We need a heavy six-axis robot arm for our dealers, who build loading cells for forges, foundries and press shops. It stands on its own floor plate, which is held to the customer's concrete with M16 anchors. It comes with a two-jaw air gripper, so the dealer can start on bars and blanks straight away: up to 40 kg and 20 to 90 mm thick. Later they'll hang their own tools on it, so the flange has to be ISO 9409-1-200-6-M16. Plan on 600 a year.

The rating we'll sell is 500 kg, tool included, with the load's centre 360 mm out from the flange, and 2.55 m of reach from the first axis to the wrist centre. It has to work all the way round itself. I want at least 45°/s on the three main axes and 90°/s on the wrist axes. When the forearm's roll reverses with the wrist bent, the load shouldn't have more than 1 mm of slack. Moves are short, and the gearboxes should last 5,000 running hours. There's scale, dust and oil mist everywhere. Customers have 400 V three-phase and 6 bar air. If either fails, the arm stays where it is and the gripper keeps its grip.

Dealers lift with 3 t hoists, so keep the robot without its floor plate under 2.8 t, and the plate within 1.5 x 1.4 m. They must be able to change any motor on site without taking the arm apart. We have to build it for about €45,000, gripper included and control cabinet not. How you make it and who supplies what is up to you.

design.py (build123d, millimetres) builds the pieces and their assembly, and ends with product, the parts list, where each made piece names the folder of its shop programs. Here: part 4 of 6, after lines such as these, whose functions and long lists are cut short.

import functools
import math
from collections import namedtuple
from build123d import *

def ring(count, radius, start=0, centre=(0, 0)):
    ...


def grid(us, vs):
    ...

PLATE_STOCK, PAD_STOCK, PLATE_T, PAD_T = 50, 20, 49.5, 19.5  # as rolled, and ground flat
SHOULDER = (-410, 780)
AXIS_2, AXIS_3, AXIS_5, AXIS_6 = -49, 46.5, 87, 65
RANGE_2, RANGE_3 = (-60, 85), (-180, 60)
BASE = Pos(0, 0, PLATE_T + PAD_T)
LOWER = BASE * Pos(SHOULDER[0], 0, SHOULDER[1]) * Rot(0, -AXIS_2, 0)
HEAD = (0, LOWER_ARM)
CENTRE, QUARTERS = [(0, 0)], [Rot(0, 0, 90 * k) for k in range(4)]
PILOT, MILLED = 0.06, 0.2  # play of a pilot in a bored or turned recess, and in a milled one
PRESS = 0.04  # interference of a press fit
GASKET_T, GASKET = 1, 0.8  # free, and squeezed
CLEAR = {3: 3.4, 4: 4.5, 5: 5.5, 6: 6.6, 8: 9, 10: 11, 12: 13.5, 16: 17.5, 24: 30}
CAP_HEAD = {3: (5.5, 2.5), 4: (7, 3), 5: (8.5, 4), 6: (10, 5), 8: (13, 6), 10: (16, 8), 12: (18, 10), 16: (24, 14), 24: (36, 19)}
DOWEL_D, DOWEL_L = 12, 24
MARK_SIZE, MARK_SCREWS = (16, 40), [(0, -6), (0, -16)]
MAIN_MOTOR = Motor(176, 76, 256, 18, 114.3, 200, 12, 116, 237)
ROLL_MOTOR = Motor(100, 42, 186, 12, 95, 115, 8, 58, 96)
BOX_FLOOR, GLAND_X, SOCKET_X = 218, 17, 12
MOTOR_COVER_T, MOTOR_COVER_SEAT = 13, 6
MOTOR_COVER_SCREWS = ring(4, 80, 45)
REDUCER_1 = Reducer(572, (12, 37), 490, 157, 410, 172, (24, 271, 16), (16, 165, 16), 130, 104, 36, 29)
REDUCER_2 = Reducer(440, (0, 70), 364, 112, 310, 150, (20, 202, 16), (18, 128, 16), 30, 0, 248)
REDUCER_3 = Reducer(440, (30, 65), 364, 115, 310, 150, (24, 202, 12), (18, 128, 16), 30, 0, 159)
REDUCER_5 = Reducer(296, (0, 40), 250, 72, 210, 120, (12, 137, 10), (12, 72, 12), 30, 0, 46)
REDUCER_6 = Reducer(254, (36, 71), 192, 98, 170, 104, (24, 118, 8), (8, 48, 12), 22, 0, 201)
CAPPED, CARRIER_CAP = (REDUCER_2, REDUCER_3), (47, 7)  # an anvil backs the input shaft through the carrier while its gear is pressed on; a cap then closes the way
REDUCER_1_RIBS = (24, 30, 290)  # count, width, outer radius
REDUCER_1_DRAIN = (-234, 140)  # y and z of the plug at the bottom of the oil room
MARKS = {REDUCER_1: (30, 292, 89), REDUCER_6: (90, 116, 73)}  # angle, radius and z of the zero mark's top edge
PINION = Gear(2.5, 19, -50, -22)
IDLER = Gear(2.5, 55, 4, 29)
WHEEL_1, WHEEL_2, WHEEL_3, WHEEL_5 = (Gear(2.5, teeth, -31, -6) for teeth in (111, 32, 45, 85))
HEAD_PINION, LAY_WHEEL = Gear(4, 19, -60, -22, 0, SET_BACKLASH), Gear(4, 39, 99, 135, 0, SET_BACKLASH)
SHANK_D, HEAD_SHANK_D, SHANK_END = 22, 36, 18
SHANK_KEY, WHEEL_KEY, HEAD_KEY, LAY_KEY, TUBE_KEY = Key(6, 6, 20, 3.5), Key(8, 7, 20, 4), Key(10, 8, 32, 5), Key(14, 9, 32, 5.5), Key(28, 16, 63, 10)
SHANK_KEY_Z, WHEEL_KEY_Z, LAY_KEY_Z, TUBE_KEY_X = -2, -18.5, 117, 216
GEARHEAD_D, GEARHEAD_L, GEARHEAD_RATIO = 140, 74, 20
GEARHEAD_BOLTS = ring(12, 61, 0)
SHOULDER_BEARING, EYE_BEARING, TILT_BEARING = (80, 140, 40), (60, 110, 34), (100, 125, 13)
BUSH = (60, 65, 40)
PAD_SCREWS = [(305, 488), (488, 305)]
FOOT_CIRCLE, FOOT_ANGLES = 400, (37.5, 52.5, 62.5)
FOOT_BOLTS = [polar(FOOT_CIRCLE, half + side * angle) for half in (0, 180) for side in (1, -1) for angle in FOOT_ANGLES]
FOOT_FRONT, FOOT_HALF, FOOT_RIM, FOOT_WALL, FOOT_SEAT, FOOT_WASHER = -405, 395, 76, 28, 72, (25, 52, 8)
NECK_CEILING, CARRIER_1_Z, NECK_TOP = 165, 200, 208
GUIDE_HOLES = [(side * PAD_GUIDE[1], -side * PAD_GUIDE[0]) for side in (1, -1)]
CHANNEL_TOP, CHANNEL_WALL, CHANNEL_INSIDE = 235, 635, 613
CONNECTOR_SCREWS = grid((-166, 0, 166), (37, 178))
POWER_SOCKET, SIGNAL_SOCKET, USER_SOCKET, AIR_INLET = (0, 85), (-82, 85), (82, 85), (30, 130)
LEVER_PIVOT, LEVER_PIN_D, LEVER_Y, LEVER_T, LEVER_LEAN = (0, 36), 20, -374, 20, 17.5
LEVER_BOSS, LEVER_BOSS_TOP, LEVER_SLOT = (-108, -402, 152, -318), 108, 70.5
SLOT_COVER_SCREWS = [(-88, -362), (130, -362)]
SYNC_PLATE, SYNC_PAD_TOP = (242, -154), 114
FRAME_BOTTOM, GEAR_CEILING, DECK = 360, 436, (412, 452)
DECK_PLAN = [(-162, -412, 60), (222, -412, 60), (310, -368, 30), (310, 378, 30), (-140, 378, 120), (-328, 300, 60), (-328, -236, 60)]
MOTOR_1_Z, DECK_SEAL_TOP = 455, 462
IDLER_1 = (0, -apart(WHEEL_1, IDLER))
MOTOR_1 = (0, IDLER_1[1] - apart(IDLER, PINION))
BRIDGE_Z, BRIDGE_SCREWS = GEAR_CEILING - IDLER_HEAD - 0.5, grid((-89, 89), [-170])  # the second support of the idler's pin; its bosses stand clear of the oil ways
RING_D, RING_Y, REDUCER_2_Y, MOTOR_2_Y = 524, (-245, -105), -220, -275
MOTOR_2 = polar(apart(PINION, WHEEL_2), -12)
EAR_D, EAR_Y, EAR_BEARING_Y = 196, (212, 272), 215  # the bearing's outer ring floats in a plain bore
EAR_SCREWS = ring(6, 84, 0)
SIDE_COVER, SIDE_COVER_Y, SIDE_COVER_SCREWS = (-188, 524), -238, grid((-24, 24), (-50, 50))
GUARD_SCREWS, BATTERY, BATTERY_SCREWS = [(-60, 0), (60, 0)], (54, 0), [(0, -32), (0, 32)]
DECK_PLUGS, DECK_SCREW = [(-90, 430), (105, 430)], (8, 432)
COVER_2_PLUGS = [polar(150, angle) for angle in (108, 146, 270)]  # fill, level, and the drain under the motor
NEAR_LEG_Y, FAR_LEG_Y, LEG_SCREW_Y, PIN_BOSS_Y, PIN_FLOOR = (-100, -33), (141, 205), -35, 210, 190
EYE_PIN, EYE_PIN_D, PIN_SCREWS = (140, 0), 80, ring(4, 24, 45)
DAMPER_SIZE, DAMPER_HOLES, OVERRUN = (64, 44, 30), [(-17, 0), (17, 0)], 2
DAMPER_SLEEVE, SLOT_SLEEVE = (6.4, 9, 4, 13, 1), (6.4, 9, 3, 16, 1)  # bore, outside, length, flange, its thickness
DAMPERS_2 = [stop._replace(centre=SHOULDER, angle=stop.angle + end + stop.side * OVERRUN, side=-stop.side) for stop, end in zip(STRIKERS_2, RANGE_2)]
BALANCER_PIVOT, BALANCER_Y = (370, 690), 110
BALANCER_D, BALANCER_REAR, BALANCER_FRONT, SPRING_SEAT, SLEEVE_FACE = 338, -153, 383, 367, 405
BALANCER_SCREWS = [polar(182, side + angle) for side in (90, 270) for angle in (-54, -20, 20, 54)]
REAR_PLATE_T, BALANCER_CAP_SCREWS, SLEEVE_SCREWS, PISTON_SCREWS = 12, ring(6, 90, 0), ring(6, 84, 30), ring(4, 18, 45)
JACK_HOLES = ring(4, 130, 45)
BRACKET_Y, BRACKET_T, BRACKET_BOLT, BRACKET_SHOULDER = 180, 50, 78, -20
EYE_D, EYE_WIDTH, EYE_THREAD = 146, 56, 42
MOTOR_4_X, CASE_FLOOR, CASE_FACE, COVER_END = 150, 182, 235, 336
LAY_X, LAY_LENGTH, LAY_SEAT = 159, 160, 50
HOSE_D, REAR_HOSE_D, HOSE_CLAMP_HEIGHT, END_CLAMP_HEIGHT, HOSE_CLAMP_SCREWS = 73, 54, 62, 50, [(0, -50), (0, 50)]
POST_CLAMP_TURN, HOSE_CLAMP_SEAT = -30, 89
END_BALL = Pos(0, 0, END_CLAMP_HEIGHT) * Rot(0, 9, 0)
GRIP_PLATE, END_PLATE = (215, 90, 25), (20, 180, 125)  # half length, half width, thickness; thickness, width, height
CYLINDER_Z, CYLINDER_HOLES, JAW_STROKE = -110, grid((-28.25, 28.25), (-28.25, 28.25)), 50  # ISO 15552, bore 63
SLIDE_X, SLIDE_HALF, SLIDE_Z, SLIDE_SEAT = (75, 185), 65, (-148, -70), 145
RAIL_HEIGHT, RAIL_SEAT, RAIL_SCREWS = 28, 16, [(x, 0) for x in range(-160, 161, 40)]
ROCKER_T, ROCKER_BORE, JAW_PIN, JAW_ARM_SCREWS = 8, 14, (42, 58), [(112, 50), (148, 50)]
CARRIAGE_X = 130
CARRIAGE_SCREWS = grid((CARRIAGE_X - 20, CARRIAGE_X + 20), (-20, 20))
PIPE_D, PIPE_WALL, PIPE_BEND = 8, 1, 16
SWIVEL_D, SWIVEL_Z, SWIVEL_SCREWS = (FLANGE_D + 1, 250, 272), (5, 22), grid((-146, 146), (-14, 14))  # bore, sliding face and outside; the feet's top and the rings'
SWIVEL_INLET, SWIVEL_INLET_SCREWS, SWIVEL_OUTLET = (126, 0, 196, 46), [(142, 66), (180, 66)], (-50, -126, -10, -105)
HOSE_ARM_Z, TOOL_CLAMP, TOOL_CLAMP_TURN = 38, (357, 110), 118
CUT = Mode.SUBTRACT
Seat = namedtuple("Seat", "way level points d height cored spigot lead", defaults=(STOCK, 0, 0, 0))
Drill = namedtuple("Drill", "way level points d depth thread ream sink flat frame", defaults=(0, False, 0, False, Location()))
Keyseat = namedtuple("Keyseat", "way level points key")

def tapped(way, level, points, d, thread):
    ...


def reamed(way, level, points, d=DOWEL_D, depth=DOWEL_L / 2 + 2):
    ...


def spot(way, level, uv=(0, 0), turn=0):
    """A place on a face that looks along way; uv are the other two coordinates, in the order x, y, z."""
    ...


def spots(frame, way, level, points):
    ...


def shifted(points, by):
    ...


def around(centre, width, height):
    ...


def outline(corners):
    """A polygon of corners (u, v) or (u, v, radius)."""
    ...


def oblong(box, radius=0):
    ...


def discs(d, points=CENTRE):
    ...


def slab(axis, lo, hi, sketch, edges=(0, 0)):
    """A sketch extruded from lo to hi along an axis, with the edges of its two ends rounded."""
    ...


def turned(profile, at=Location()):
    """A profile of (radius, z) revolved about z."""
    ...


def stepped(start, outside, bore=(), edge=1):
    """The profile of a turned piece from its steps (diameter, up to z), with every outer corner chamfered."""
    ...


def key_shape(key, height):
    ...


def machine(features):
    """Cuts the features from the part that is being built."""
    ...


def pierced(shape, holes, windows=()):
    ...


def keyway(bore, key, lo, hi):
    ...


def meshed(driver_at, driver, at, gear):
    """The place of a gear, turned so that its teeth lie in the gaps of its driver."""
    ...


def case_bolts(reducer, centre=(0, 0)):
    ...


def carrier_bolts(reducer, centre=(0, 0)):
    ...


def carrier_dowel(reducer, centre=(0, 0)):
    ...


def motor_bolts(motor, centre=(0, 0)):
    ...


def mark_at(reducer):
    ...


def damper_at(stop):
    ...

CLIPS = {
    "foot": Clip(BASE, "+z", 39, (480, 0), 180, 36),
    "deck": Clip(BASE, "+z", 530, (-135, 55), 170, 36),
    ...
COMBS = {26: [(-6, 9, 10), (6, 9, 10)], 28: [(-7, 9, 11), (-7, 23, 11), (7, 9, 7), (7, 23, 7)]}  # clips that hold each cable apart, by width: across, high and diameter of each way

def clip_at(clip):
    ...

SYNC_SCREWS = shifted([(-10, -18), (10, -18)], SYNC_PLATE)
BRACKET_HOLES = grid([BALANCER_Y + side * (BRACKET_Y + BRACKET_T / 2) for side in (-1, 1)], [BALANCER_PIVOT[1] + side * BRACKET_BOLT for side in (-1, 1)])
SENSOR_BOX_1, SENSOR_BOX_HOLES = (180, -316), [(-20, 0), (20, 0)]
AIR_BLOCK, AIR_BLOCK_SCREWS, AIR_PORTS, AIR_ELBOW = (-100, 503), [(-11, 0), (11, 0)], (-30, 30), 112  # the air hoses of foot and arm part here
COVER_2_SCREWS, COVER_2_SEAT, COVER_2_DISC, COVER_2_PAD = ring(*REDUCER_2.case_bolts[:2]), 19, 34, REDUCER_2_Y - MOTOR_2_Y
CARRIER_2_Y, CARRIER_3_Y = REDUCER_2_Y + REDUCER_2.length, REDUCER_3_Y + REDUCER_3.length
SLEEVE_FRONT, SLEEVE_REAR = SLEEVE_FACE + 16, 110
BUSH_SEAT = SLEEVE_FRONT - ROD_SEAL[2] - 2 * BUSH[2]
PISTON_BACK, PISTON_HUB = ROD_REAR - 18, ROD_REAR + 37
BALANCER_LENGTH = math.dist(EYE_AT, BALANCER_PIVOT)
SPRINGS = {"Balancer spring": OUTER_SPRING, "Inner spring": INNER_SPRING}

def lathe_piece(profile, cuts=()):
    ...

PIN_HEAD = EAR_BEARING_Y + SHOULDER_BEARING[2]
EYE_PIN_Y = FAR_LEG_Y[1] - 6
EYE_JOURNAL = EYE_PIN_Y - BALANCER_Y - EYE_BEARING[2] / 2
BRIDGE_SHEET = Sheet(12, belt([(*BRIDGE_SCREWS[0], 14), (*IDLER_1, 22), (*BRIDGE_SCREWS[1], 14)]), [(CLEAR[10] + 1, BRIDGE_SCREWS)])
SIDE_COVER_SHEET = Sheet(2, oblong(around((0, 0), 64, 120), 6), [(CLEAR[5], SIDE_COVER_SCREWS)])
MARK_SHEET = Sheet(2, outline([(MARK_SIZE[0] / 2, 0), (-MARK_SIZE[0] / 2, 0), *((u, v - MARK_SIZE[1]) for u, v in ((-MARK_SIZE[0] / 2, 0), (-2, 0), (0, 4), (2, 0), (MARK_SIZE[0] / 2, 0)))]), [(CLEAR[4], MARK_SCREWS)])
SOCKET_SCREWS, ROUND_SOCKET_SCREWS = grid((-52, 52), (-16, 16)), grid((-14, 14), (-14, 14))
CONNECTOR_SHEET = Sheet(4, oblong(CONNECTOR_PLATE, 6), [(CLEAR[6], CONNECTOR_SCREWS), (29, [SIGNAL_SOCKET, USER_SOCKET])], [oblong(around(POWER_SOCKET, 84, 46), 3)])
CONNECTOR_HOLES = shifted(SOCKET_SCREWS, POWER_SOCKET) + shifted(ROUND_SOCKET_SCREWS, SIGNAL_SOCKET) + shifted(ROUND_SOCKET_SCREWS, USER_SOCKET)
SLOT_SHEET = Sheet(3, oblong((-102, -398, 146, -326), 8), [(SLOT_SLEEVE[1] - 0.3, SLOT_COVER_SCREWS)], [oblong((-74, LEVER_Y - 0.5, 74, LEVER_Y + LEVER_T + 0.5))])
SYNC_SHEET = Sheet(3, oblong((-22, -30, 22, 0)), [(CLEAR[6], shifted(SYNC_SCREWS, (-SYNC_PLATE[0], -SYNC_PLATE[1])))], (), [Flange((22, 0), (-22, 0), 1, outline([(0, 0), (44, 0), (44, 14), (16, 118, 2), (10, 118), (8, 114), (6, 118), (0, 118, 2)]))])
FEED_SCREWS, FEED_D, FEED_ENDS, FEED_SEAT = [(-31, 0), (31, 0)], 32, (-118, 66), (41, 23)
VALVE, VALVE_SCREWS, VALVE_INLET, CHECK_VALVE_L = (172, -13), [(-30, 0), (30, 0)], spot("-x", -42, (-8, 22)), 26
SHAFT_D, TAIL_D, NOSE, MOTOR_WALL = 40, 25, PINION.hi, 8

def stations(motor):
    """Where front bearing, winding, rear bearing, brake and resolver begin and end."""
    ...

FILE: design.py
def motor_ring(motor, which):
    z = stations(motor)
    lo, hi, bore, outside = {"front": (z[0], z[1], SHAFT_D, 62), "rear": (z[4], z[5], TAIL_D, 47), "brake": (z[6], z[7], TAIL_D + 0.2, motor.side - 32), "resolver": (z[8], z[9] - 1, TAIL_D + 0.6, 52)}[which]
    return lathe_piece(stepped(lo, [(outside, hi)], [(bore, hi)], 0.5))


def gearhead_case():
    with BuildPart() as case:
        add(turned(stepped(0, [(GEARHEAD_D, GEARHEAD_L)], [(31, 8), (100.1, 52), (64.06, GEARHEAD_L)])))
        machine([Seat("+z", GEARHEAD_L - 10, GEARHEAD_BOLTS, 15, 10), Drill("+z", GEARHEAD_L - 10, GEARHEAD_BOLTS, CLEAR[8], GEARHEAD_L)])
    return case.part


GEARHEAD_NOSE = LAY_X + LAY_WHEEL.lo - 1 - CASE_FLOOR


def gearhead_output():
    with BuildPart() as carrier:
        add(turned(stepped(8.1, [(100, 51.9), (64, GEARHEAD_NOSE)], [(31, 34), (HEAD_SHANK_D, GEARHEAD_NOSE)])))
        keyway(HEAD_SHANK_D, HEAD_KEY, 34, GEARHEAD_NOSE)
    return carrier.part


def sun_shaft(length):
    """The input gear that comes loose with a reducer, with its key; it is shrunk into the motor like a pinion."""
    with BuildPart() as shaft:
        add(turned(stepped(NOSE - length, [(30, NOSE), (SHANK_D + PRESS, SHANK_END)])))
        add(spot("+x", SHANK_D / 2 - SHANK_KEY.sunk, (0, SHANK_KEY_Z)) * key_shape(SHANK_KEY, SHANK_KEY.height))
    return shaft.part


# ---- Bought units: cycloidal reducers, drawn without their teeth
def layers(reducer):
    """Where end shield, first main bearing, the two discs, second main bearing and seal end."""
    return [4, 9, *(round(9 + share * (reducer.case - 9)) for share in (0.2, 0.43, 0.46, 0.69, 0.89)), reducer.case]


def input_d(reducer):
    return 30 if reducer is REDUCER_6 else reducer.shaft + 10


def reducer_case(reducer):
    z, d, (lo, hi), thread = layers(reducer), reducer.carrier_d, reducer.flange, reducer.case_bolts[2]
    tail = {REDUCER_1: [(500, 122), (470, reducer.case)], REDUCER_6: [(220, reducer.case)]}.get(reducer, [(reducer.body_d, reducer.case)])
    outside = [(reducer.body_d, lo)] * bool(lo) + [(reducer.flange_d, hi), *tail]
    bores = [(reducer.body_d - 14, z[0]), (input_d(reducer) + 0.06, z[1]), (d + 6, z[2]), (d - 4, z[5]), (d + 6, z[6]), (d + 14, z[7])]
    with BuildPart() as case:
        add(turned(stepped(0, outside, bores)))
        cuts = [Drill("-z", lo, case_bolts(reducer), CLEAR[thread], hi - lo)]
        if reducer is REDUCER_1:
            count, width, reach = REDUCER_1_RIBS
            rib = slab("y", -width / 2, width / 2, outline([(246, lo + 1), (reach, lo + 1), (reach - 4, 104, 8), (246, 122)]), (3, 3))
            add([Rot(0, 0, 360 * k / count) * rib for k in range(count)])
            cuts += [Drill("+x", reach, [(0, 66)], 8, 12, frame=Rot(0, 0, 360 * k / count)) for k in range(count)]
            cuts += [Seat("-y", REDUCER_1_DRAIN[0], [(0, REDUCER_1_DRAIN[1])], 28, 2), Drill("-y", REDUCER_1_DRAIN[0], [(0, REDUCER_1_DRAIN[1])], 20, 28, 16)]
        if reducer in MARKS:
            add(mark_at(reducer) * slab("z", -20 if reducer is REDUCER_1 else -8, 0, oblong((-MARK_SIZE[0] / 2, -22, MARK_SIZE[0] / 2, 3))))
            cuts.append(tapped("+z", 0, MARK_SCREWS, 4, 8)._replace(frame=mark_at(reducer)))
        if reducer is not REDUCER_5:
            cuts.append(Drill("-z", z[0], ring(4, d / 2 - 6), 14, z[1] - z[0], flat=True))  # oil ways
        if reducer in (REDUCER_2, REDUCER_5):
            cuts.append(Seat("-z", thread + 1, case_bolts(reducer), CAP_HEAD[thread][0] + 2, thread + 1))
        if reducer is REDUCER_2:
            cuts.append(tapped("-z", 0, COVER_2_SCREWS, 10, 20))
        if reducer is REDUCER_5:
            cuts.append(Seat("-z", z[1], carrier_bolts(reducer), 30, z[1]))
        if reducer is REDUCER_6:
            cuts.append(Seat("+z", hi - 9, ring(reducer.case_bolts[0], 121, 180 / reducer.case_bolts[0]), 20.5, 9))
        machine(cuts)
    return case.part


CARRIER_5_HEADS = 26


def reducer_carrier(reducer):
    z, d, thread = layers(reducer), reducer.carrier_d, reducer.carrier_bolts[2]
    outside = [(d - 26, z[2] + 0.05), (d - 5, z[3]), (d - 60, z[4]), (d - 5, z[5] - 0.05), (d - 26, z[6] + 0.05), (d, reducer.length)]
    with BuildPart() as carrier:
        add(turned(stepped(z[1] + 1, outside, [(input_d(reducer) + 21, z[2]), (input_d(reducer) + 1, z[5]), (reducer.bore, reducer.length)])))
        if reducer is REDUCER_5:
            cuts = [Seat("-z", CARRIER_5_HEADS, carrier_bolts(reducer), 21, CARRIER_5_HEADS), Drill("-z", CARRIER_5_HEADS, carrier_bolts(reducer), CLEAR[thread], reducer.length)]
        else:
            cuts = [tapped("+z", reducer.length, carrier_bolts(reducer), thread, 2 * thread - 2)]
        if reducer in CAPPED:
            cuts += [Seat("+z", reducer.length - CARRIER_CAP[1] - 1, CENTRE, CARRIER_CAP[0], CARRIER_CAP[1] + 1, lead=1), Drill("+z", reducer.length, CENTRE, input_d(reducer) + 1, reducer.length)]
        machine([*cuts, reamed("+z", reducer.length, carrier_dowel(reducer), DOWEL_D + MILLED)])
    return carrier.part


def reducer_bearing(reducer):
    z = layers(reducer)
    return plain_ring((reducer.carrier_d - 25.94, reducer.carrier_d + 6, min(z[2] - z[1], z[6] - z[5])), 1)


def reducer_seal(reducer):
    z = layers(reducer)
    return lip_seal((reducer.carrier_d, reducer.carrier_d + 14, min(z[7] - z[6], 7)))


def reducer_input(reducer):
    z, d = layers(reducer), input_d(reducer)
    profile = stepped(WHEEL_1.lo - reducer.neck, [(reducer.shaft, WHEEL_1.hi - reducer.neck), (d, z[1] + 0.1), (d + 20, z[2] - 0.5), (d, z[4])], [(reducer.bore, z[4])])
    return lathe_piece(profile, [Keyseat("+x", reducer.shaft / 2 - WHEEL_KEY.sunk, [(0, WHEEL_KEY_Z - reducer.neck)], WHEEL_KEY)])


# ---- Bought parts
def plain_ring(size, edge=0.5):
    bore, outside, width = size
    return lathe_piece(stepped(0, [(outside, width)], [(bore, width)], edge))


def bearing_ring(size, outer, taper=False):
    """One ring of a rolling bearing; the inner one carries the rollers, drawn as a band."""
    r0, r1, width = size[0] / 2, size[1] / 2, size[2]
    low, high = r0 + 0.28 * (r1 - r0), r1 - 0.28 * (r1 - r0)
    if taper:
        race, lands = [(r0 + 0.6 * (r1 - r0), 0.1 * width), (r0 + 0.85 * (r1 - r0), 0.8 * width)], (r0 + 0.6 * (r1 - r0), r0 + 0.85 * (r1 - r0))
    else:
        race, lands = [(high, 0.15 * width), (high + 0.1 * (r1 - r0), 0.35 * width), (high + 0.1 * (r1 - r0), 0.65 * width), (high, 0.85 * width)], (high, high)
    if outer:
        return lathe_piece([(lands[0] + 0.5, 0), (r1 - 0.5, 0), (r1, 0.5), (r1, width - 0.5), (r1 - 0.5, width), (lands[1] + 0.5, width), *((r + 0.03, z) for r, z in race[::-1])])
    return lathe_piece([(r0, 0.5), (r0 + 0.5, 0), (low, 0), (low, race[0][1]), *race, (low, race[-1][1]), (low, width), (r0 + 0.5, width), (r0, width - 0.5)])


def lip_seal(size, lip=0.7, rim=0.15):
    """Drawn free: the lip presses on the shaft and the rim in the bore."""
    r0, r1, width = size[0] / 2, size[1] / 2 + rim, size[2]
    return lathe_piece([(r0 + 1.5, 0), (r1, 0), (r1, width), (r1 - 1.5, width), (r1 - 1.5, 2), (r0 + 3, 2), (r0 + 2.5, width - 1), (r0 - lip, width - 1), (r0 - lip, width - 3)])


def o_ring(bore, cord=3):
    with BuildPart() as rubber:
        Torus((bore + cord) / 2, cord / 2)
    return rubber.part


def hexagon(flats):
    with BuildSketch() as sketch:
        RegularPolygon(flats / 2, 6, major_radius=False)
    return sketch.sketch


def socket_head(profile, flats, top, depth):
    with BuildPart() as fastener:
        add(turned(profile))
        add(slab("z", top - depth, top, hexagon(flats)), mode=CUT)
    return fastener.part


def shank(d, length):
    return [(0, -length), (d / 2 - 0.5, -length), (d / 2, 0.5 - length)]


def screw(d, length):
    head, flats = CAP_HEAD[d]
    return socket_head([*shank(d, length), (d / 2, 0), (head / 2, 0), (head / 2, 0.9 * d), (head / 2 - 0.1 * d, d), (0, d)], flats, d, 0.55 * d)


def countersunk(d, length):
    return socket_head([*shank(d, length), (d / 2, -0.62 * d), (1.12 * d, 0), (0, 0)], round(0.64 * d), 0, 0.4 * d)


def oil_plug():
    return socket_head([*shank(20, 14), (10, 0), (12.5, 0), (12.5, 4), (0, 4)], 10, 4, 7.5)


def blanking_screw():
    return socket_head([*shank(12, 12), (6, 0), (0, 0)], 6, 0, 5)


def grease_nipple():
    with BuildPart() as nipple:
        add(turned([(1, -5.5), (3, -5.5), (3, 3), (2.2, 5), (3.25, 7.5, 1.5), (2, 10), (1, 10)]))
        add(slab("z", 0, 3, pierced(hexagon(7), [(4, CENTRE)])))
    return nipple.part


def check_valve():
    with BuildPart() as valve:
        add(turned(stepped(-7, [(10, 0), (13, CHECK_VALVE_L)], [(5, CHECK_VALVE_L)], 0.5)))
        add(slab("z", 0, 8, pierced(hexagon(14), [(10, CENTRE)])))
    return valve.part


def lock_nut(size):
    with BuildPart() as nut:
        add(plain_ring(size, 1))
        with PolarLocations(size[1] / 2, 4):
            Box(0.09 * size[1], 0.09 * size[1], 3 * size[2], mode=CUT)
    return nut.part


def standoff(length, stud):
    with BuildPart() as pillar:
        add(slab("z", 0, length, hexagon(5.5)))
        add(slab("z", length - 8 if stud else 0, length, discs(3)), mode=CUT)
        if stud:
            add(slab("z", -stud, 0, discs(3)))
    return pillar.part


def gland(cable):
    with BuildPart() as fitting:
        add(turned([(cable / 2, -8), (10, -8), (10, 26, 4), (cable / 2, 26)]))
        add([slab("z", lo, hi, pierced(hexagon(24), [(19, CENTRE)])) for lo, hi in ((0, 5), (9, 20))])
    return fitting.part


def cable_clip(d):
    with BuildPart() as clip:
        add(slab("x", -8, 8, discs(d + 6, [(0, d / 2 + 3)])))
        add(slab("z", 0, 3, outline([(-8, 0), (8, 0), (8, d / 2 + 18, 6), (-8, d / 2 + 18, 6)])))
        add([slab("x", -9, 9, discs(d, [(0, d / 2 + 3)])), slab("z", 0, 3, discs(6.4, [(0, d / 2 + 10)]))], mode=CUT)
    return clip.part


def cable_comb(width):
    ways = COMBS[width]
    with BuildPart() as comb:
        add(slab("x", -8, 8, oblong((-width / 2 - 1, 0, width / 2 + 1, ways[-1][1] + 9), 3)))
        add(slab("z", 0, 3, pierced(outline([(-8, 0), (8, 0), (8, width / 2 + 18, 6), (-8, width / 2 + 18, 6)]), [(6.4, [(0, width / 2 + 10)])])))
        add([slab("x", -9, 9, discs(d, [(y, z)])) for y, z, d in ways], mode=CUT)
    return comb.part


def hose_clamp(bore, front):
    with BuildPart() as clamp:
        add(slab("x", -18, 18, discs(102, [(0, HOSE_CLAMP_HEIGHT)]), (4, 4)))
        add([slab("x", -16, 16, oblong(box)) for box in ((-60, 0, 60, HOSE_CLAMP_SEAT), (-14, 100, 14, 124))])
        add(bore * slab("x", -22, 22, discs(HOSE_D + 11)))
        add([bore * slab("x", -45, 14, discs(front)), bore * slab("x", 14, 45, discs(REAR_HOSE_D))], mode=CUT)
        add([slab("z", 0, 100, discs(CLEAR[8], HOSE_CLAMP_SCREWS)), slab("z", HOSE_CLAMP_SEAT, 100, discs(15, HOSE_CLAMP_SCREWS))], mode=CUT)
    return clamp.part


def hose_end_clamp():
    with BuildPart() as clamp:
        add(slab("x", -28, 28, discs(112, [(0, END_CLAMP_HEIGHT)]), (5, 5)))
        add(slab("x", -15, 15, oblong((-60, -10, 60, 66), 6)))
        add(END_BALL * slab("x", -40, 40, discs(HOSE_D + 12), (2, 2)))
        add([END_BALL * slab("x", -45, 45, discs(HOSE_D)), slab("z", 0, 20, discs(8, HOSE_CLAMP_SCREWS)), slab("z", -12, 0, discs(160))], mode=CUT)
    return clamp.part


def feed_through():
    tail, nose = FEED_ENDS
    with BuildPart() as block:
        add(slab("z", 0, 6, pierced(oblong(around((0, 0), 76, 44), 6), [(CLEAR[6], FEED_SCREWS)])))
        add(slab("z", 6, nose - 8, oblong(around((0, 0), 46, 42), 7), (0, 4)))
        add(turned(stepped(tail, [(FEED_D, tail + 30), (FEED_D - 2, -8), (FEED_D, nose)], edge=2)))
        add(slab("z", tail, nose, discs(24)), mode=CUT)
    return block.part


def air_block():
    with BuildPart() as block:
        add(slab("z", 0, 34, pierced(oblong(around((0, 0), 40, 90), 3), [(CLEAR[6], AIR_BLOCK_SCREWS)])))
        for port in AIR_PORTS:
            add(Pos(0, port) * turned(stepped(34, [(16, 96), (22, AIR_ELBOW + 12)])))
            add(Pos(0, port) * slab("z", 76, 94, hexagon(24)))
            add(slab("x", 0, 24, discs(15, [(port, AIR_ELBOW)])))
    return block.part


def power_socket():
    with BuildPart() as socket:
        add(slab("z", 0, 4, pierced(oblong(around((0, 0), 116, 54), 5), [(CLEAR[4], SOCKET_SCREWS)])))
        add(slab("z", -14, 28, oblong(around((0, 0), 82, 44), 4)))
        add(slab("z", 14, 28, oblong(around((0, 0), 74, 36), 2)), mode=CUT)
    return socket.part


def round_socket():
    with BuildPart() as socket:
        add(slab("z", 0, 4, pierced(oblong(around((0, 0), 38, 38), 4), [(CLEAR[4], ROUND_SOCKET_SCREWS)])))
        add(turned(stepped(-10, [(28, 22)], [(0, 8), (22, 22)])))
    return socket.part


def air_inlet():
    with BuildPart() as fitting:
        add(turned(stepped(-16, [(16, 22)], [(6, 22)])))
        add(slab("z", 0, 7, pierced(hexagon(22), [(15, CENTRE)])))
    return fitting.part


def nut(d, flats, height):
    return slab("z", 0, height, pierced(hexagon(flats), [(d, CENTRE)]))


def top_hat(size):
    """A sleeve through rubber, on which a screw can be drawn tight."""
    bore, outside, length, flange, thickness = size
    return lathe_piece(stepped(0, [(outside, length), (flange, length + thickness)], [(bore, length + thickness)], 0))


def sensor_box():
    with BuildPart() as box:
        add(slab("z", 0, 34, pierced(oblong((-28, -80, 28, 14), 5), [(CLEAR[6], SENSOR_BOX_HOLES)])))
        add(slab("z", 34, 42, discs(16, grid([0], (-28, -58))), (0, 1)))
    return box.part


def battery_pack():
    with BuildPart() as pack:
        add(slab("z", 0, 3, pierced(oblong(around((0, 0), 28, 76), 5), [(CLEAR[4], BATTERY_SCREWS)])))
        add(slab("z", 3, 31, oblong(around((0, 0), 28, 54), 5), (0, 4)))
    return pack.part


def cable_entry(bundle):
    return lathe_piece(stepped(0, [(51, 10), (58, 15)], [(bundle, 15)]))


def buffer():
    return lathe_piece(stepped(-10, [(8, 0), (30, 12)]))


def guide_rail():
    with BuildPart() as rail:
        half = [(14, 0), (14, 9), (10, 13), (10, 17), (14, 21), (14, RAIL_HEIGHT)]
        add(slab("x", -190, 190, outline(half + [(-y, z) for y, z in half[::-1]])))
        machine([Seat("+z", RAIL_SEAT, RAIL_SCREWS, ROCKER_BORE, 12), Drill("+z", RAIL_SEAT, RAIL_SCREWS, CLEAR[8], RAIL_SEAT + 1)])
    return rail.part


def carriage():
    with BuildPart() as block:
        half = [(14.05, RAIL_HEIGHT + 0.5), (14.05, 20.95), (10.05, 16.95), (10.05, 13.05), (17, 6), (30, 6), (30, 45)]
        add(slab("x", -55, 55, outline(half + [(-y, z) for y, z in half[::-1]])))
        machine([tapped("+z", 45, shifted(CARRIAGE_SCREWS, (-CARRIAGE_X, 0)), 8, 14)])
    return block.part


CYLINDER_L, CYLINDER_SIDE, CYLINDER_BORE, CYLINDER_PORTS = 260, 75, 63, (18, 242)
CHAMBERS = [(36, 116), (144, 224)]


def cylinder_body():
    levels = [0, *(z for chamber in CHAMBERS for z in chamber), CYLINDER_L]
    with BuildPart() as body:
        add([slab("z", lo, hi, oblong(around((0, 0), side, side), 9)) for lo, hi, side in zip(levels, levels[1:], (CYLINDER_SIDE, CYLINDER_SIDE - 3) * 3)])
        add(slab("x", -CYLINDER_SIDE / 2 - 14, -CYLINDER_SIDE / 2 + 1, discs(13, grid([0], CYLINDER_PORTS))))
        add(turned(stepped(0, [bore for lo, hi in CHAMBERS for bore in ((20.1, lo), (CYLINDER_BORE + 0.1, hi))], edge=0)), mode=CUT)
        machine([tapped("-z", 0, CYLINDER_HOLES, 8, 18), Seat("+z", CYLINDER_L - 8, CYLINDER_HOLES + CENTRE, 11, 8)])
    return body.part


def cylinder_rod():
    tip = SLIDE_X[1] - GRIP_PLATE[0]
    return lathe_piece(stepped(tip, [one for lo, hi in CHAMBERS for one in ((20, lo + JAW_STROKE), (CYLINDER_BORE, hi))], edge=0.5), [tapped("-z", tip, CENTRE, 12, 24)])


def swivel_rotor():
    (bore, slide, _), (foot, top) = SWIVEL_D, SWIVEL_Z
    with BuildPart() as rotor:
        add(turned(stepped(0, [(slide + 6, foot + 3), (slide, top - 3), (slide + 6, top)], edge=0)))
        add(slab("z", 0, foot, pierced(oblong(around((0, 0), 310, 46), 8), [(CLEAR[6], SWIVEL_SCREWS)])))
        add(slab("z", -30, foot, oblong(SWIVEL_OUTLET, 3)))
        add(slab("z", 0, top, discs(bore)), mode=CUT)
    return rotor.part


def swivel_stator():
    (_, slide, outside), (foot, top) = SWIVEL_D, SWIVEL_Z
    return lathe_piece(stepped(foot + 1, [(outside, top + 2)], [(slide + 7, foot + 3.05), (slide + PILOT, top - 3.05), (slide + 7, top + 2)], 0.5))


def swivel_inlet():
    low, (x0, _, x1, y1) = SWIVEL_Z[1] + 2, SWIVEL_INLET
    with BuildPart() as inlet:
        add(slab("z", low, low + 32, oblong(SWIVEL_INLET, 3)))
        add(slab("z", low, HOSE_ARM_Z, oblong((x0 - 10, y1 - 10, x1, y1 + 34), 3)))
        add(slab("z", low, HOSE_ARM_Z, discs(8, SWIVEL_INLET_SCREWS)), mode=CUT)
    return inlet.part


def pipe_union():
    with BuildPart() as union:
        add(turned(stepped(-20, [(16, 24)], [(6, 12), (PIPE_D, 24)], 0.5)))
        add([slab("z", lo, hi, pierced(hexagon(flats), [(15, CENTRE)])) for lo, hi, flats in ((0, 6, 22), (11, 22, 19))])
    return union.part


def valve_block():
    with BuildPart() as valve:
        add(slab("z", 0, 30, pierced(oblong(around((0, 0), 84, 34), 3), [(CLEAR[5], VALVE_SCREWS)])))
        add(slab("x", 42, 86, discs(28, [(0, 15)]), (0, 3)))
        add(VALVE_INLET * slab("z", -8.5, 0, discs(10)), mode=CUT)
    return valve.part


# ---- Where each copy sits, on which body, and the order of assembly
PLACES, BODIES, JOINS, JOINTS, LOOPS, COUPLES, MOTORS, CLIPPED = {}, {"foot": []}, [], [], [], [], {}, {}


def fit(body, piece, *places):
    """Puts copies of a piece on a body, and gives their names."""
    first = len(PLACES.setdefault(piece, []))
    PLACES[piece] += places
    names = [f"{piece}-{first + k + 1}" for k in range(len(places))]
    BODIES.setdefault(body, []).extend(names)
    return names


def xyz(place, *local):
    return [round(value, 3) for value in (place * Pos(*local) if local else place).position]

def heading(place, local=(0, 0, 1)):
    return [round(value, 6) for value in (place * Pos(local)).position - place.position]


def step(names, place=None, travel=0, local=(0, 0, 1)):
    """Copies come in along an axis of the place; a negative travel brings them from its other side."""
    return {"put": names, "from": heading(place, Vector(local) * math.copysign(1, travel)), "travel": abs(travel)} if place else {"put": names}


def put(body, piece, place, travel=0):
    return step(fit(body, piece, place), place if travel else None, travel)


def group(name, steps, place, travel, local=(0, 0, 1)):
    return [{"group": name, "steps": steps}, step(["@" + name], place, travel, local)]


def screws(body, d, length, places, kind="Screw"):
    return step(fit(body, f"{kind} M{d}x{length}", *places), places[0], length + 2 * d)


def painted(body, d, length, places):
    return screws(body, d, length, places, "Painted screw")


def plugs(body, places, kind="Oil plug"):
    return step(fit(body, kind, *places), places[0], 30)


def dampers(body, link, stops):
    steps = []
    for place in (link * damper_at(stop) for stop in stops):
        steps += [put(body, "Damper", place, 20), step(fit(body, "Damper sleeve", *spots(place, "+z", 0, DAMPER_HOLES)), place, 35)]
        steps.append(step(fit(body, "Screw M6x16", *spots(place, "+z", DAMPER_SLEEVE[2] + DAMPER_SLEEVE[4], DAMPER_HOLES)), place, 45))
    return steps


def sync_mark(body, place):
    return [put(body, "Sync mark", place, 15), screws(body, 4, 8, spots(place, "+z", MARK_SHEET.t, MARK_SCREWS))]


def last(piece):
    return f"{piece}-{len(PLACES[piece])}"


def pressed(body, piece, place, travel, into):
    done = put(body, piece, place, travel)
    JOINS.append([last(piece), last(into), "press"])
    return done


def dowel(body, place, into):
    return pressed(body, "Dowel", place * Pos(0, 0, -DOWEL_L / 2), 30, into)


def keyed(body, piece, shaft, d, key, z, into):
    return pressed(body, piece, shaft * spot("+x", d / 2 - key.sunk, (0, z)), 30, into)


def bearing(name, place, travel, outer_body, housing, inner_body, shaft):
    rings = fit(outer_body, f"{name} outer ring", place) + fit(inner_body, f"{name} inner ring", place)
    JOINS.extend([one, seat, "press"] for one, seat in zip(rings, (housing, shaft)) if seat)
    return step(rings, place, travel)


def hinge(name, on, moves, place, axis=(0, 0, 1), **more):
    JOINTS.append({"name": name, "type": "hinge", "on": on, "moves": moves, "at": xyz(place), "axis": heading(place, axis), **more})


def mesh(follows, piece, gear, drive, driver, driving):
    COUPLES.append({"follows": follows, "drive": drive, "ratio": -driving.teeth / gear.teeth, "between": [last(piece), last(driver)]})


def clips(body, *names, path=None):
    steps = []
    for name in names:
        place, d = CLIPS[name].link * clip_at(CLIPS[name]), CLIPS[name].d
        steps += [put(body, f"Cable clip {d}", place, 25), screws(body, 6, 10 if name.startswith("elbow") else 12, [place * Pos(0, d / 2 + 10, 3)])]
        if path:
            steps[-2:] = [{"put": one["put"], "path": [heading(CLIPS[name].link, move) for move in path]} for one in steps[-2:]]
        CLIPPED[name] = last(f"Cable clip {d}")
    return steps


def motor(axis, body, kind, size, place, nose="Motor pinion"):
    """A motor with its pinion, built aside and then screwed on."""
    rotor = f"rotor {axis}"
    unit = [name for part in ("housing", "stator", "front bearing", "rear bearing", "brake", "resolver") for name in fit(body, f"{kind} {part}", place)]
    steps = [step(unit + fit(rotor, f"{kind} rotor", place))]
    MOTORS[axis] = {"place": place, "size": size, "body": body, "housing": unit[0], "by": [unit[1], last(f"{kind} rotor")]}
    if nose == "Motor pinion":
        pinion = [put(rotor, nose, place), keyed(rotor, "Pinion key", place, SHANK_D, SHANK_KEY, SHANK_KEY_Z, nose)]
        steps += group(f"pinion {axis}", pinion, place, -60)
    else:
        steps.append(put(rotor, nose, place, -60))
    JOINS.append([last(nose), last(f"{kind} rotor"), "press"])
    steps.append(put(body, f"{kind} O-ring", place * Pos(0, 0, -2.8 if size is ROLL_MOTOR else 1.2), -80))
    if size is MAIN_MOTOR:
        steps += [put(body, name, place * spot("-y", -size.side / 2, (x, size.socket)), 30) for name, x in (("Power gland", -GLAND_X), ("Signal gland", GLAND_X))]
        MOTORS[axis]["glands"] = last("Power gland"), last("Signal gland")
    hinge(rotor, body, rotor, place)
    return [*group(f"motor {axis}", steps, place, 330), painted(body, size.screw, 35 if size is MAIN_MOTOR else 25, spots(place, "+z", size.flange, motor_bolts(size)))]


def motor_cover(axis):
    body, lid = MOTORS[axis]["body"], MOTORS[axis]["place"] * Pos(0, 0, MAIN_MOTOR.length)
    return [put(body, "Motor gasket", lid, 20), put(body, "Motor cover", lid * Pos(0, 0, GASKET), 20), painted(body, 5, 16, spots(lid, "+z", GASKET + MOTOR_COVER_SEAT, MOTOR_COVER_SCREWS))]


def reducer(axis, size, place, case_body, carrier_body, gear=None, gear_at=None):
    """The steps that build a reducer aside, with the gear on its input shaft."""
    name, z, shaft = f"Reducer {axis}", layers(size), f"input {axis}" if gear else f"rotor {axis}"
    unit = fit(case_body, f"{name} case", place) + fit(carrier_body, f"{name} carrier", place)
    unit += fit(case_body, f"{name} main bearing", place * Pos(0, 0, z[1]), place * Pos(0, 0, z[5])) + fit(case_body, f"{name} seal", place * spot("-z", z[7]))
    COUPLES.append({"follows": shaft, "drive": f"axis {axis}", "ratio": size.ratio, "between": [f"{name} input-1", unit[1]], "unit": True})
    if not gear:
        return unit
    unit += fit(shaft, f"{name} input", gear_at)
    hinge(shaft, case_body, shaft, place, (0, 0, -1))
    seat = gear_at * Pos(0, 0, -size.neck)
    steps = [step(unit), keyed(shaft, "Gear key", seat, size.shaft, WHEEL_KEY, WHEEL_KEY_Z, f"{name} input"), pressed(shaft, gear, seat, -40, f"{name} input")]
    if size in CAPPED:
        steps.append(pressed(carrier_body, "Carrier cap", place * Pos(0, 0, size.length - CARRIER_CAP[1] - 1), 20, f"{name} carrier"))
    return steps


def idler(axis, body, place, pin, seat, path):
    name = f"idler {axis}"
    gear = [put(name, "Idler gear", place), bearing("Idler bearing", place * Pos(0, 0, IDLER.lo), -30, name, last("Idler gear"), body, None)]
    hinge(name, body, name, place, (0, 0, -1))
    return [put(body, "Idler spacer", place, 20), {"group": name, "steps": gear}, {"put": ["@" + name], "path": path}, pressed(body, pin, place, 50, seat)]


def order_of_base():
    motor_at, gearing = BASE * spot("+z", MOTOR_1_Z, MOTOR_1, -90), BASE * spot("-z", CARRIER_1_Z + REDUCER_1.length)
    idler_at = meshed(motor_at, PINION, BASE * spot("-z", GEAR_CEILING, IDLER_1), IDLER)
    panel, lever = BASE * spot("+x", CHANNEL_WALL), BASE * spot("-y", LEVER_Y + LEVER_T, LEVER_PIVOT, -LEVER_LEAN)
    corners = [FOOT_BOLTS[k:k + len(FOOT_ANGLES)] for k in range(0, len(FOOT_BOLTS), len(FOOT_ANGLES))]
    hinge("axis 1", "foot", "frame", BASE * Pos(0, 0, 300), range=[-180, 180])
    hinge("stop lever", "foot", "lever", lever, range=[0, 2 * LEVER_LEAN])
    turntable = [
        put("frame", "Frame", BASE),
        *idler(1, "frame", idler_at, "Idler pin", "Frame", [[0, 0, -1], [0, 70, 0], [0, 0, -160]]),
        put("frame", "Idler bridge", BASE * Pos(0, 0, BRIDGE_Z - BRIDGE_SHEET.t), -60),
        screws("frame", 10, 30, spots(BASE, "-z", BRIDGE_Z - BRIDGE_SHEET.t, BRIDGE_SCREWS)),
        *group("reducer 1", reducer(1, REDUCER_1, gearing, "frame", "foot", "Centre gear", meshed(idler_at, IDLER, gearing, WHEEL_1)), gearing, 160),
        painted("frame", 16, 50, spots(gearing, "+z", REDUCER_1.flange[1], case_bolts(REDUCER_1))),
        plugs("frame", spots(gearing, "-y", REDUCER_1_DRAIN[0], [(0, REDUCER_1_DRAIN[1])])),
        *sync_mark("frame", gearing * mark_at(REDUCER_1)),
        put("frame", "Sensor box", SENSOR_BOX_1_AT, 30),
        screws("frame", 6, 45, spots(SENSOR_BOX_1_AT, "+z", 34, SENSOR_BOX_HOLES)),
        *group("foot", [
            put("foot", "Foot", BASE),
            pressed("foot", "Cable tube", BASE, 60, "Foot"),
            dowel("foot", BASE * spot("+z", CARRIER_1_Z, *carrier_dowel(REDUCER_1)), "Foot"),
            step(fit("lever", "Stop lever", lever), BASE, 150),
            pressed("foot", "Lever pin", BASE * spot("-y", LEVER_BOSS[1], LEVER_PIVOT), 90, "Foot"),
            put("foot", "Slot cover", BASE * Pos(0, 0, LEVER_BOSS_TOP), 260),
            step(fit("foot", "Slot cover sleeve", *spots(BASE, "+z", LEVER_BOSS_TOP, SLOT_COVER_SCREWS)), BASE, 20),
            screws("foot", 6, 12, spots(BASE, "+z", LEVER_BOSS_TOP + SLOT_SHEET.t + SLOT_SLEEVE[4], SLOT_COVER_SCREWS)),
            put("foot", "Sync plate", BASE * spot("+z", SYNC_PAD_TOP, SYNC_PLATE), 30),
            screws("foot", 6, 12, spots(BASE, "+z", SYNC_PAD_TOP + SYNC_SHEET.t, SYNC_SCREWS)),
        ], BASE, -320),
        screws("foot", 16, 60, spots(BASE, "-z", NECK_CEILING + 2, carrier_bolts(REDUCER_1))),
    ]
    steps = [
        put("foot", "Floor plate", Location()),
        *(pressed("foot", "Guide pin", place, 50, "Floor plate") for place in spots(Location(), "+z", PLATE_T, GUIDE_HOLES)),
        step(fit("foot", "Levelling pad", *(Pos(0, 0, PLATE_T) * turn for turn in QUARTERS)), BASE, 90),
        screws("foot", 12, 40, [place for turn in QUARTERS for place in spots(BASE * turn, "+z", 0, PAD_SCREWS)], "Countersunk screw"),
        *group("turntable", turntable, BASE, 100),
        *(step(fit("foot", "Foot washer", *spots(BASE, "+z", FOOT_SEAT, bolts)), BASE, 40) for bolts in corners),
        *(screws("foot", 24, 140, spots(BASE, "+z", FOOT_SEAT + FOOT_WASHER[2], bolts)) for bolts in corners),
        pressed("frame", "Deck seal", BASE * spot("-z", DECK_SEAL_TOP), -30, "Frame"),
        *group("connectors", [
            put("foot", "Connector plate", panel),
            put("foot", "Power socket", panel * spot("+z", CONNECTOR_SHEET.t, POWER_SOCKET), 30),
            step(fit("foot", "Signal socket", *spots(panel, "+z", CONNECTOR_SHEET.t, [SIGNAL_SOCKET, USER_SOCKET])), panel, 30),
            screws("foot", 4, 8, spots(panel, "+z", CONNECTOR_SHEET.t + 4, CONNECTOR_HOLES)),
            put("foot", "Air inlet", panel * spot("+z", CONNECTOR_SHEET.t, AIR_INLET), 30),
            put("foot", "Air inlet nut", panel * spot("-z", 0, AIR_INLET), 30),
        ], panel, 160),
        screws("foot", 6, 12, spots(panel, "+z", CONNECTOR_SHEET.t, CONNECTOR_SCREWS)),
        *motor(1, "frame", "Main motor", MAIN_MOTOR, motor_at),
        plugs("frame", spots(BASE, "-y", DECK_PLAN[0][1], DECK_PLUGS)),
        painted("frame", 8, 16, spots(BASE, "-y", DECK_PLAN[0][1], [DECK_SCREW])),
        put("frame", "Side cover", BASE * spot("-y", SIDE_COVER_Y, SIDE_COVER), 30),
        painted("frame", 5, 10, spots(BASE, "-y", SIDE_COVER_Y - SIDE_COVER_SHEET.t, shifted(SIDE_COVER_SCREWS, SIDE_COVER))),
        *dampers("frame", BASE, DAMPERS_2),
        put("frame", "Air block", AIR_BLOCK_AT, 30),
        screws("frame", 6, 45, spots(AIR_BLOCK_AT, "+z", 34, AIR_BLOCK_SCREWS)),
    ]
    mesh("idler 1", "Idler gear", IDLER, "input 1", "Centre gear", WHEEL_1)
    mesh("rotor 1", "Motor pinion", PINION, "idler 1", "Idler gear", IDLER)
    return steps


def order_of_shoulder():
    gearing, cover, ear = BASE * spot("+y", REDUCER_2_Y, SHOULDER), BASE * spot("-y", REDUCER_2_Y, SHOULDER), BASE * spot("+y", 0, SHOULDER)
    motor_at, pin = cover * spot("+z", COVER_2_PAD, MOTOR_2), LOWER * spot("+y", 0)
    hinge("axis 2", "frame", "lower arm", LOWER, (0, -1, 0), range=[end - AXIS_2 for end in RANGE_2])
    unit = reducer(2, REDUCER_2, gearing, "frame", "lower arm", "Shoulder gear", meshed(motor_at, PINION, gearing, WHEEL_2))
    PLACES["Reducer 2 carrier"] = [LOWER * spot("+y", REDUCER_2_Y)]
    steps = [
        *group("lower arm", [
            put("lower arm", "Lower arm", LOWER),
            dowel("lower arm", LOWER * spot("-y", CARRIER_2_Y, *carrier_dowel(REDUCER_2)), "Lower arm"),
            dowel("lower arm", LOWER * spot("-y", CARRIER_3_Y, *carrier_dowel(REDUCER_3, HEAD)), "Lower arm"),
        ], BASE, 600),
        *group("reducer 2", unit, gearing, -220),
        screws("frame", 16, 80, spots(gearing, "-z", 17, case_bolts(REDUCER_2))),
        painted("lower arm", 16, 60, spots(LOWER, "+y", LEG_SCREW_Y, carrier_bolts(REDUCER_2))),
        *group("shoulder pin", [  # the bearing goes on warm
            put("lower arm", "Shoulder pin", pin),
            bearing("Shoulder bearing", ear * Pos(0, 0, EAR_BEARING_Y), -80, "frame", None, "lower arm", "Shoulder pin-1"),
            put("lower arm", "Shoulder spacer", pin * Pos(0, 0, PIN_BOSS_Y), -40),
        ], pin, 100),
        screws("lower arm", 12, 90, spots(pin, "+z", PIN_HEAD + 9, PIN_SCREWS)),
        put("frame", "Bearing cap", ear, 40),
        painted("frame", 8, 25, spots(ear, "+z", EAR_Y[1] + 12, EAR_SCREWS)),
        put("frame", "Shoulder cover", cover, 60),
        painted("frame", 10, 35, spots(cover, "+z", COVER_2_SEAT, COVER_2_SCREWS)),
        plugs("frame", spots(cover, "+z", COVER_2_DISC + 4, COVER_2_PLUGS), "Painted oil plug"),
        *motor(2, "frame", "Main motor", MAIN_MOTOR, motor_at),
    ]
    mesh("rotor 2", "Motor pinion", PINION, "input 2", "Shoulder gear", WHEEL_2)
    return steps


def order_of_balancer():
    plate, pin = BALANCER * spot("-z", BALANCER_REAR), LOWER * spot("-y", EYE_PIN_Y, EYE_PIN)
    shortest = math.dist(SHOULDER, BALANCER_PIVOT) - EYE_PIN[0] - BALANCER_LENGTH
    hinge("balancer pivot", "frame", "balancer", BALANCER, (1, 0, 0), range=[-4, 20])
    JOINTS.append({"name": "balancer rod", "type": "slide", "on": "balancer", "moves": "rod", "at": xyz(BALANCER, 0, 0, SPRING_SEAT), "axis": heading(BALANCER), "range": [round(shortest - 1), round(shortest + 158)]})
    sleeve = [put("balancer", "Guide sleeve", BALANCER)]
    sleeve += [pressed("balancer", "Bush", BALANCER * Pos(0, 0, BUSH_SEAT + k * BUSH[2]), 100, "Guide sleeve") for k in range(2)]
    sleeve.append(pressed("balancer", "Rod seal", BALANCER * spot("-z", SLEEVE_FRONT), -20, "Guide sleeve"))
    steps = [
        put("balancer", "Balancer housing", BALANCER),
        *group("guide", sleeve, BALANCER, 320),
        painted("balancer", 10, 30, spots(BALANCER, "+z", SLEEVE_FRONT, SLEEVE_SCREWS)),
        *(put("balancer", name, ROD * Pos(0, 0, size.seat), -540) for name, size in SPRINGS.items()),
        *group("rod", [put("rod", "Pull rod", ROD), put("rod", "Piston", ROD, -60), screws("rod", 12, 40, spots(ROD, "-z", PISTON_BACK, PISTON_SCREWS))], ROD, -780),
        put("balancer", "Balancer plate", plate, 30),
        painted("balancer", 12, 40, spots(plate, "+z", REAR_PLATE_T, BALANCER_SCREWS)),
        put("balancer", "Balancer cap", plate * Pos(0, 0, REAR_PLATE_T), 30),
        painted("balancer", 6, 16, spots(plate, "+z", REAR_PLATE_T + 6, BALANCER_CAP_SCREWS)),
        put("rod", "Rod eye", ROD, 80),
        bearing("Eye bearing", ROD * spot("+x", -EYE_BEARING[2] / 2), 60, "rod", "Rod eye-1", "lower arm", "Eye pin-1"),
        put("rod", "Grease nipple", ROD * Pos(0, 0, EYE_D / 2), 20),
    ]
    for way, side in (("-y", -1), ("+y", 1)):
        place = BASE * spot(way, BALANCER_Y + side * BRACKET_Y, BALANCER_PIVOT)
        steps += group(f"pivot {way}", [put("frame", "Pivot bracket", place), pressed("frame", "Bush", place, -50, "Pivot bracket")], place, 60)
    return [
        *group("balancer", steps, BASE, 760, (1, 0, 0)),
        painted("frame", 16, 80, spots(BASE, "+x", BALANCER_PIVOT[0] + BRACKET_SHOULDER, BRACKET_HOLES)),
        pressed("lower arm", "Eye pin", pin, -220, "Lower arm"),  # a sleeve, braced on the near leg, backs the bearing's inner ring
        put("lower arm", "Eye nut", pin * Pos(0, 0, EYE_JOURNAL + EYE_BEARING[2]), 35),
        plugs("balancer", spots(plate, "+z", REAR_PLATE_T, JACK_HOLES), "Blanking screw"),
    ]
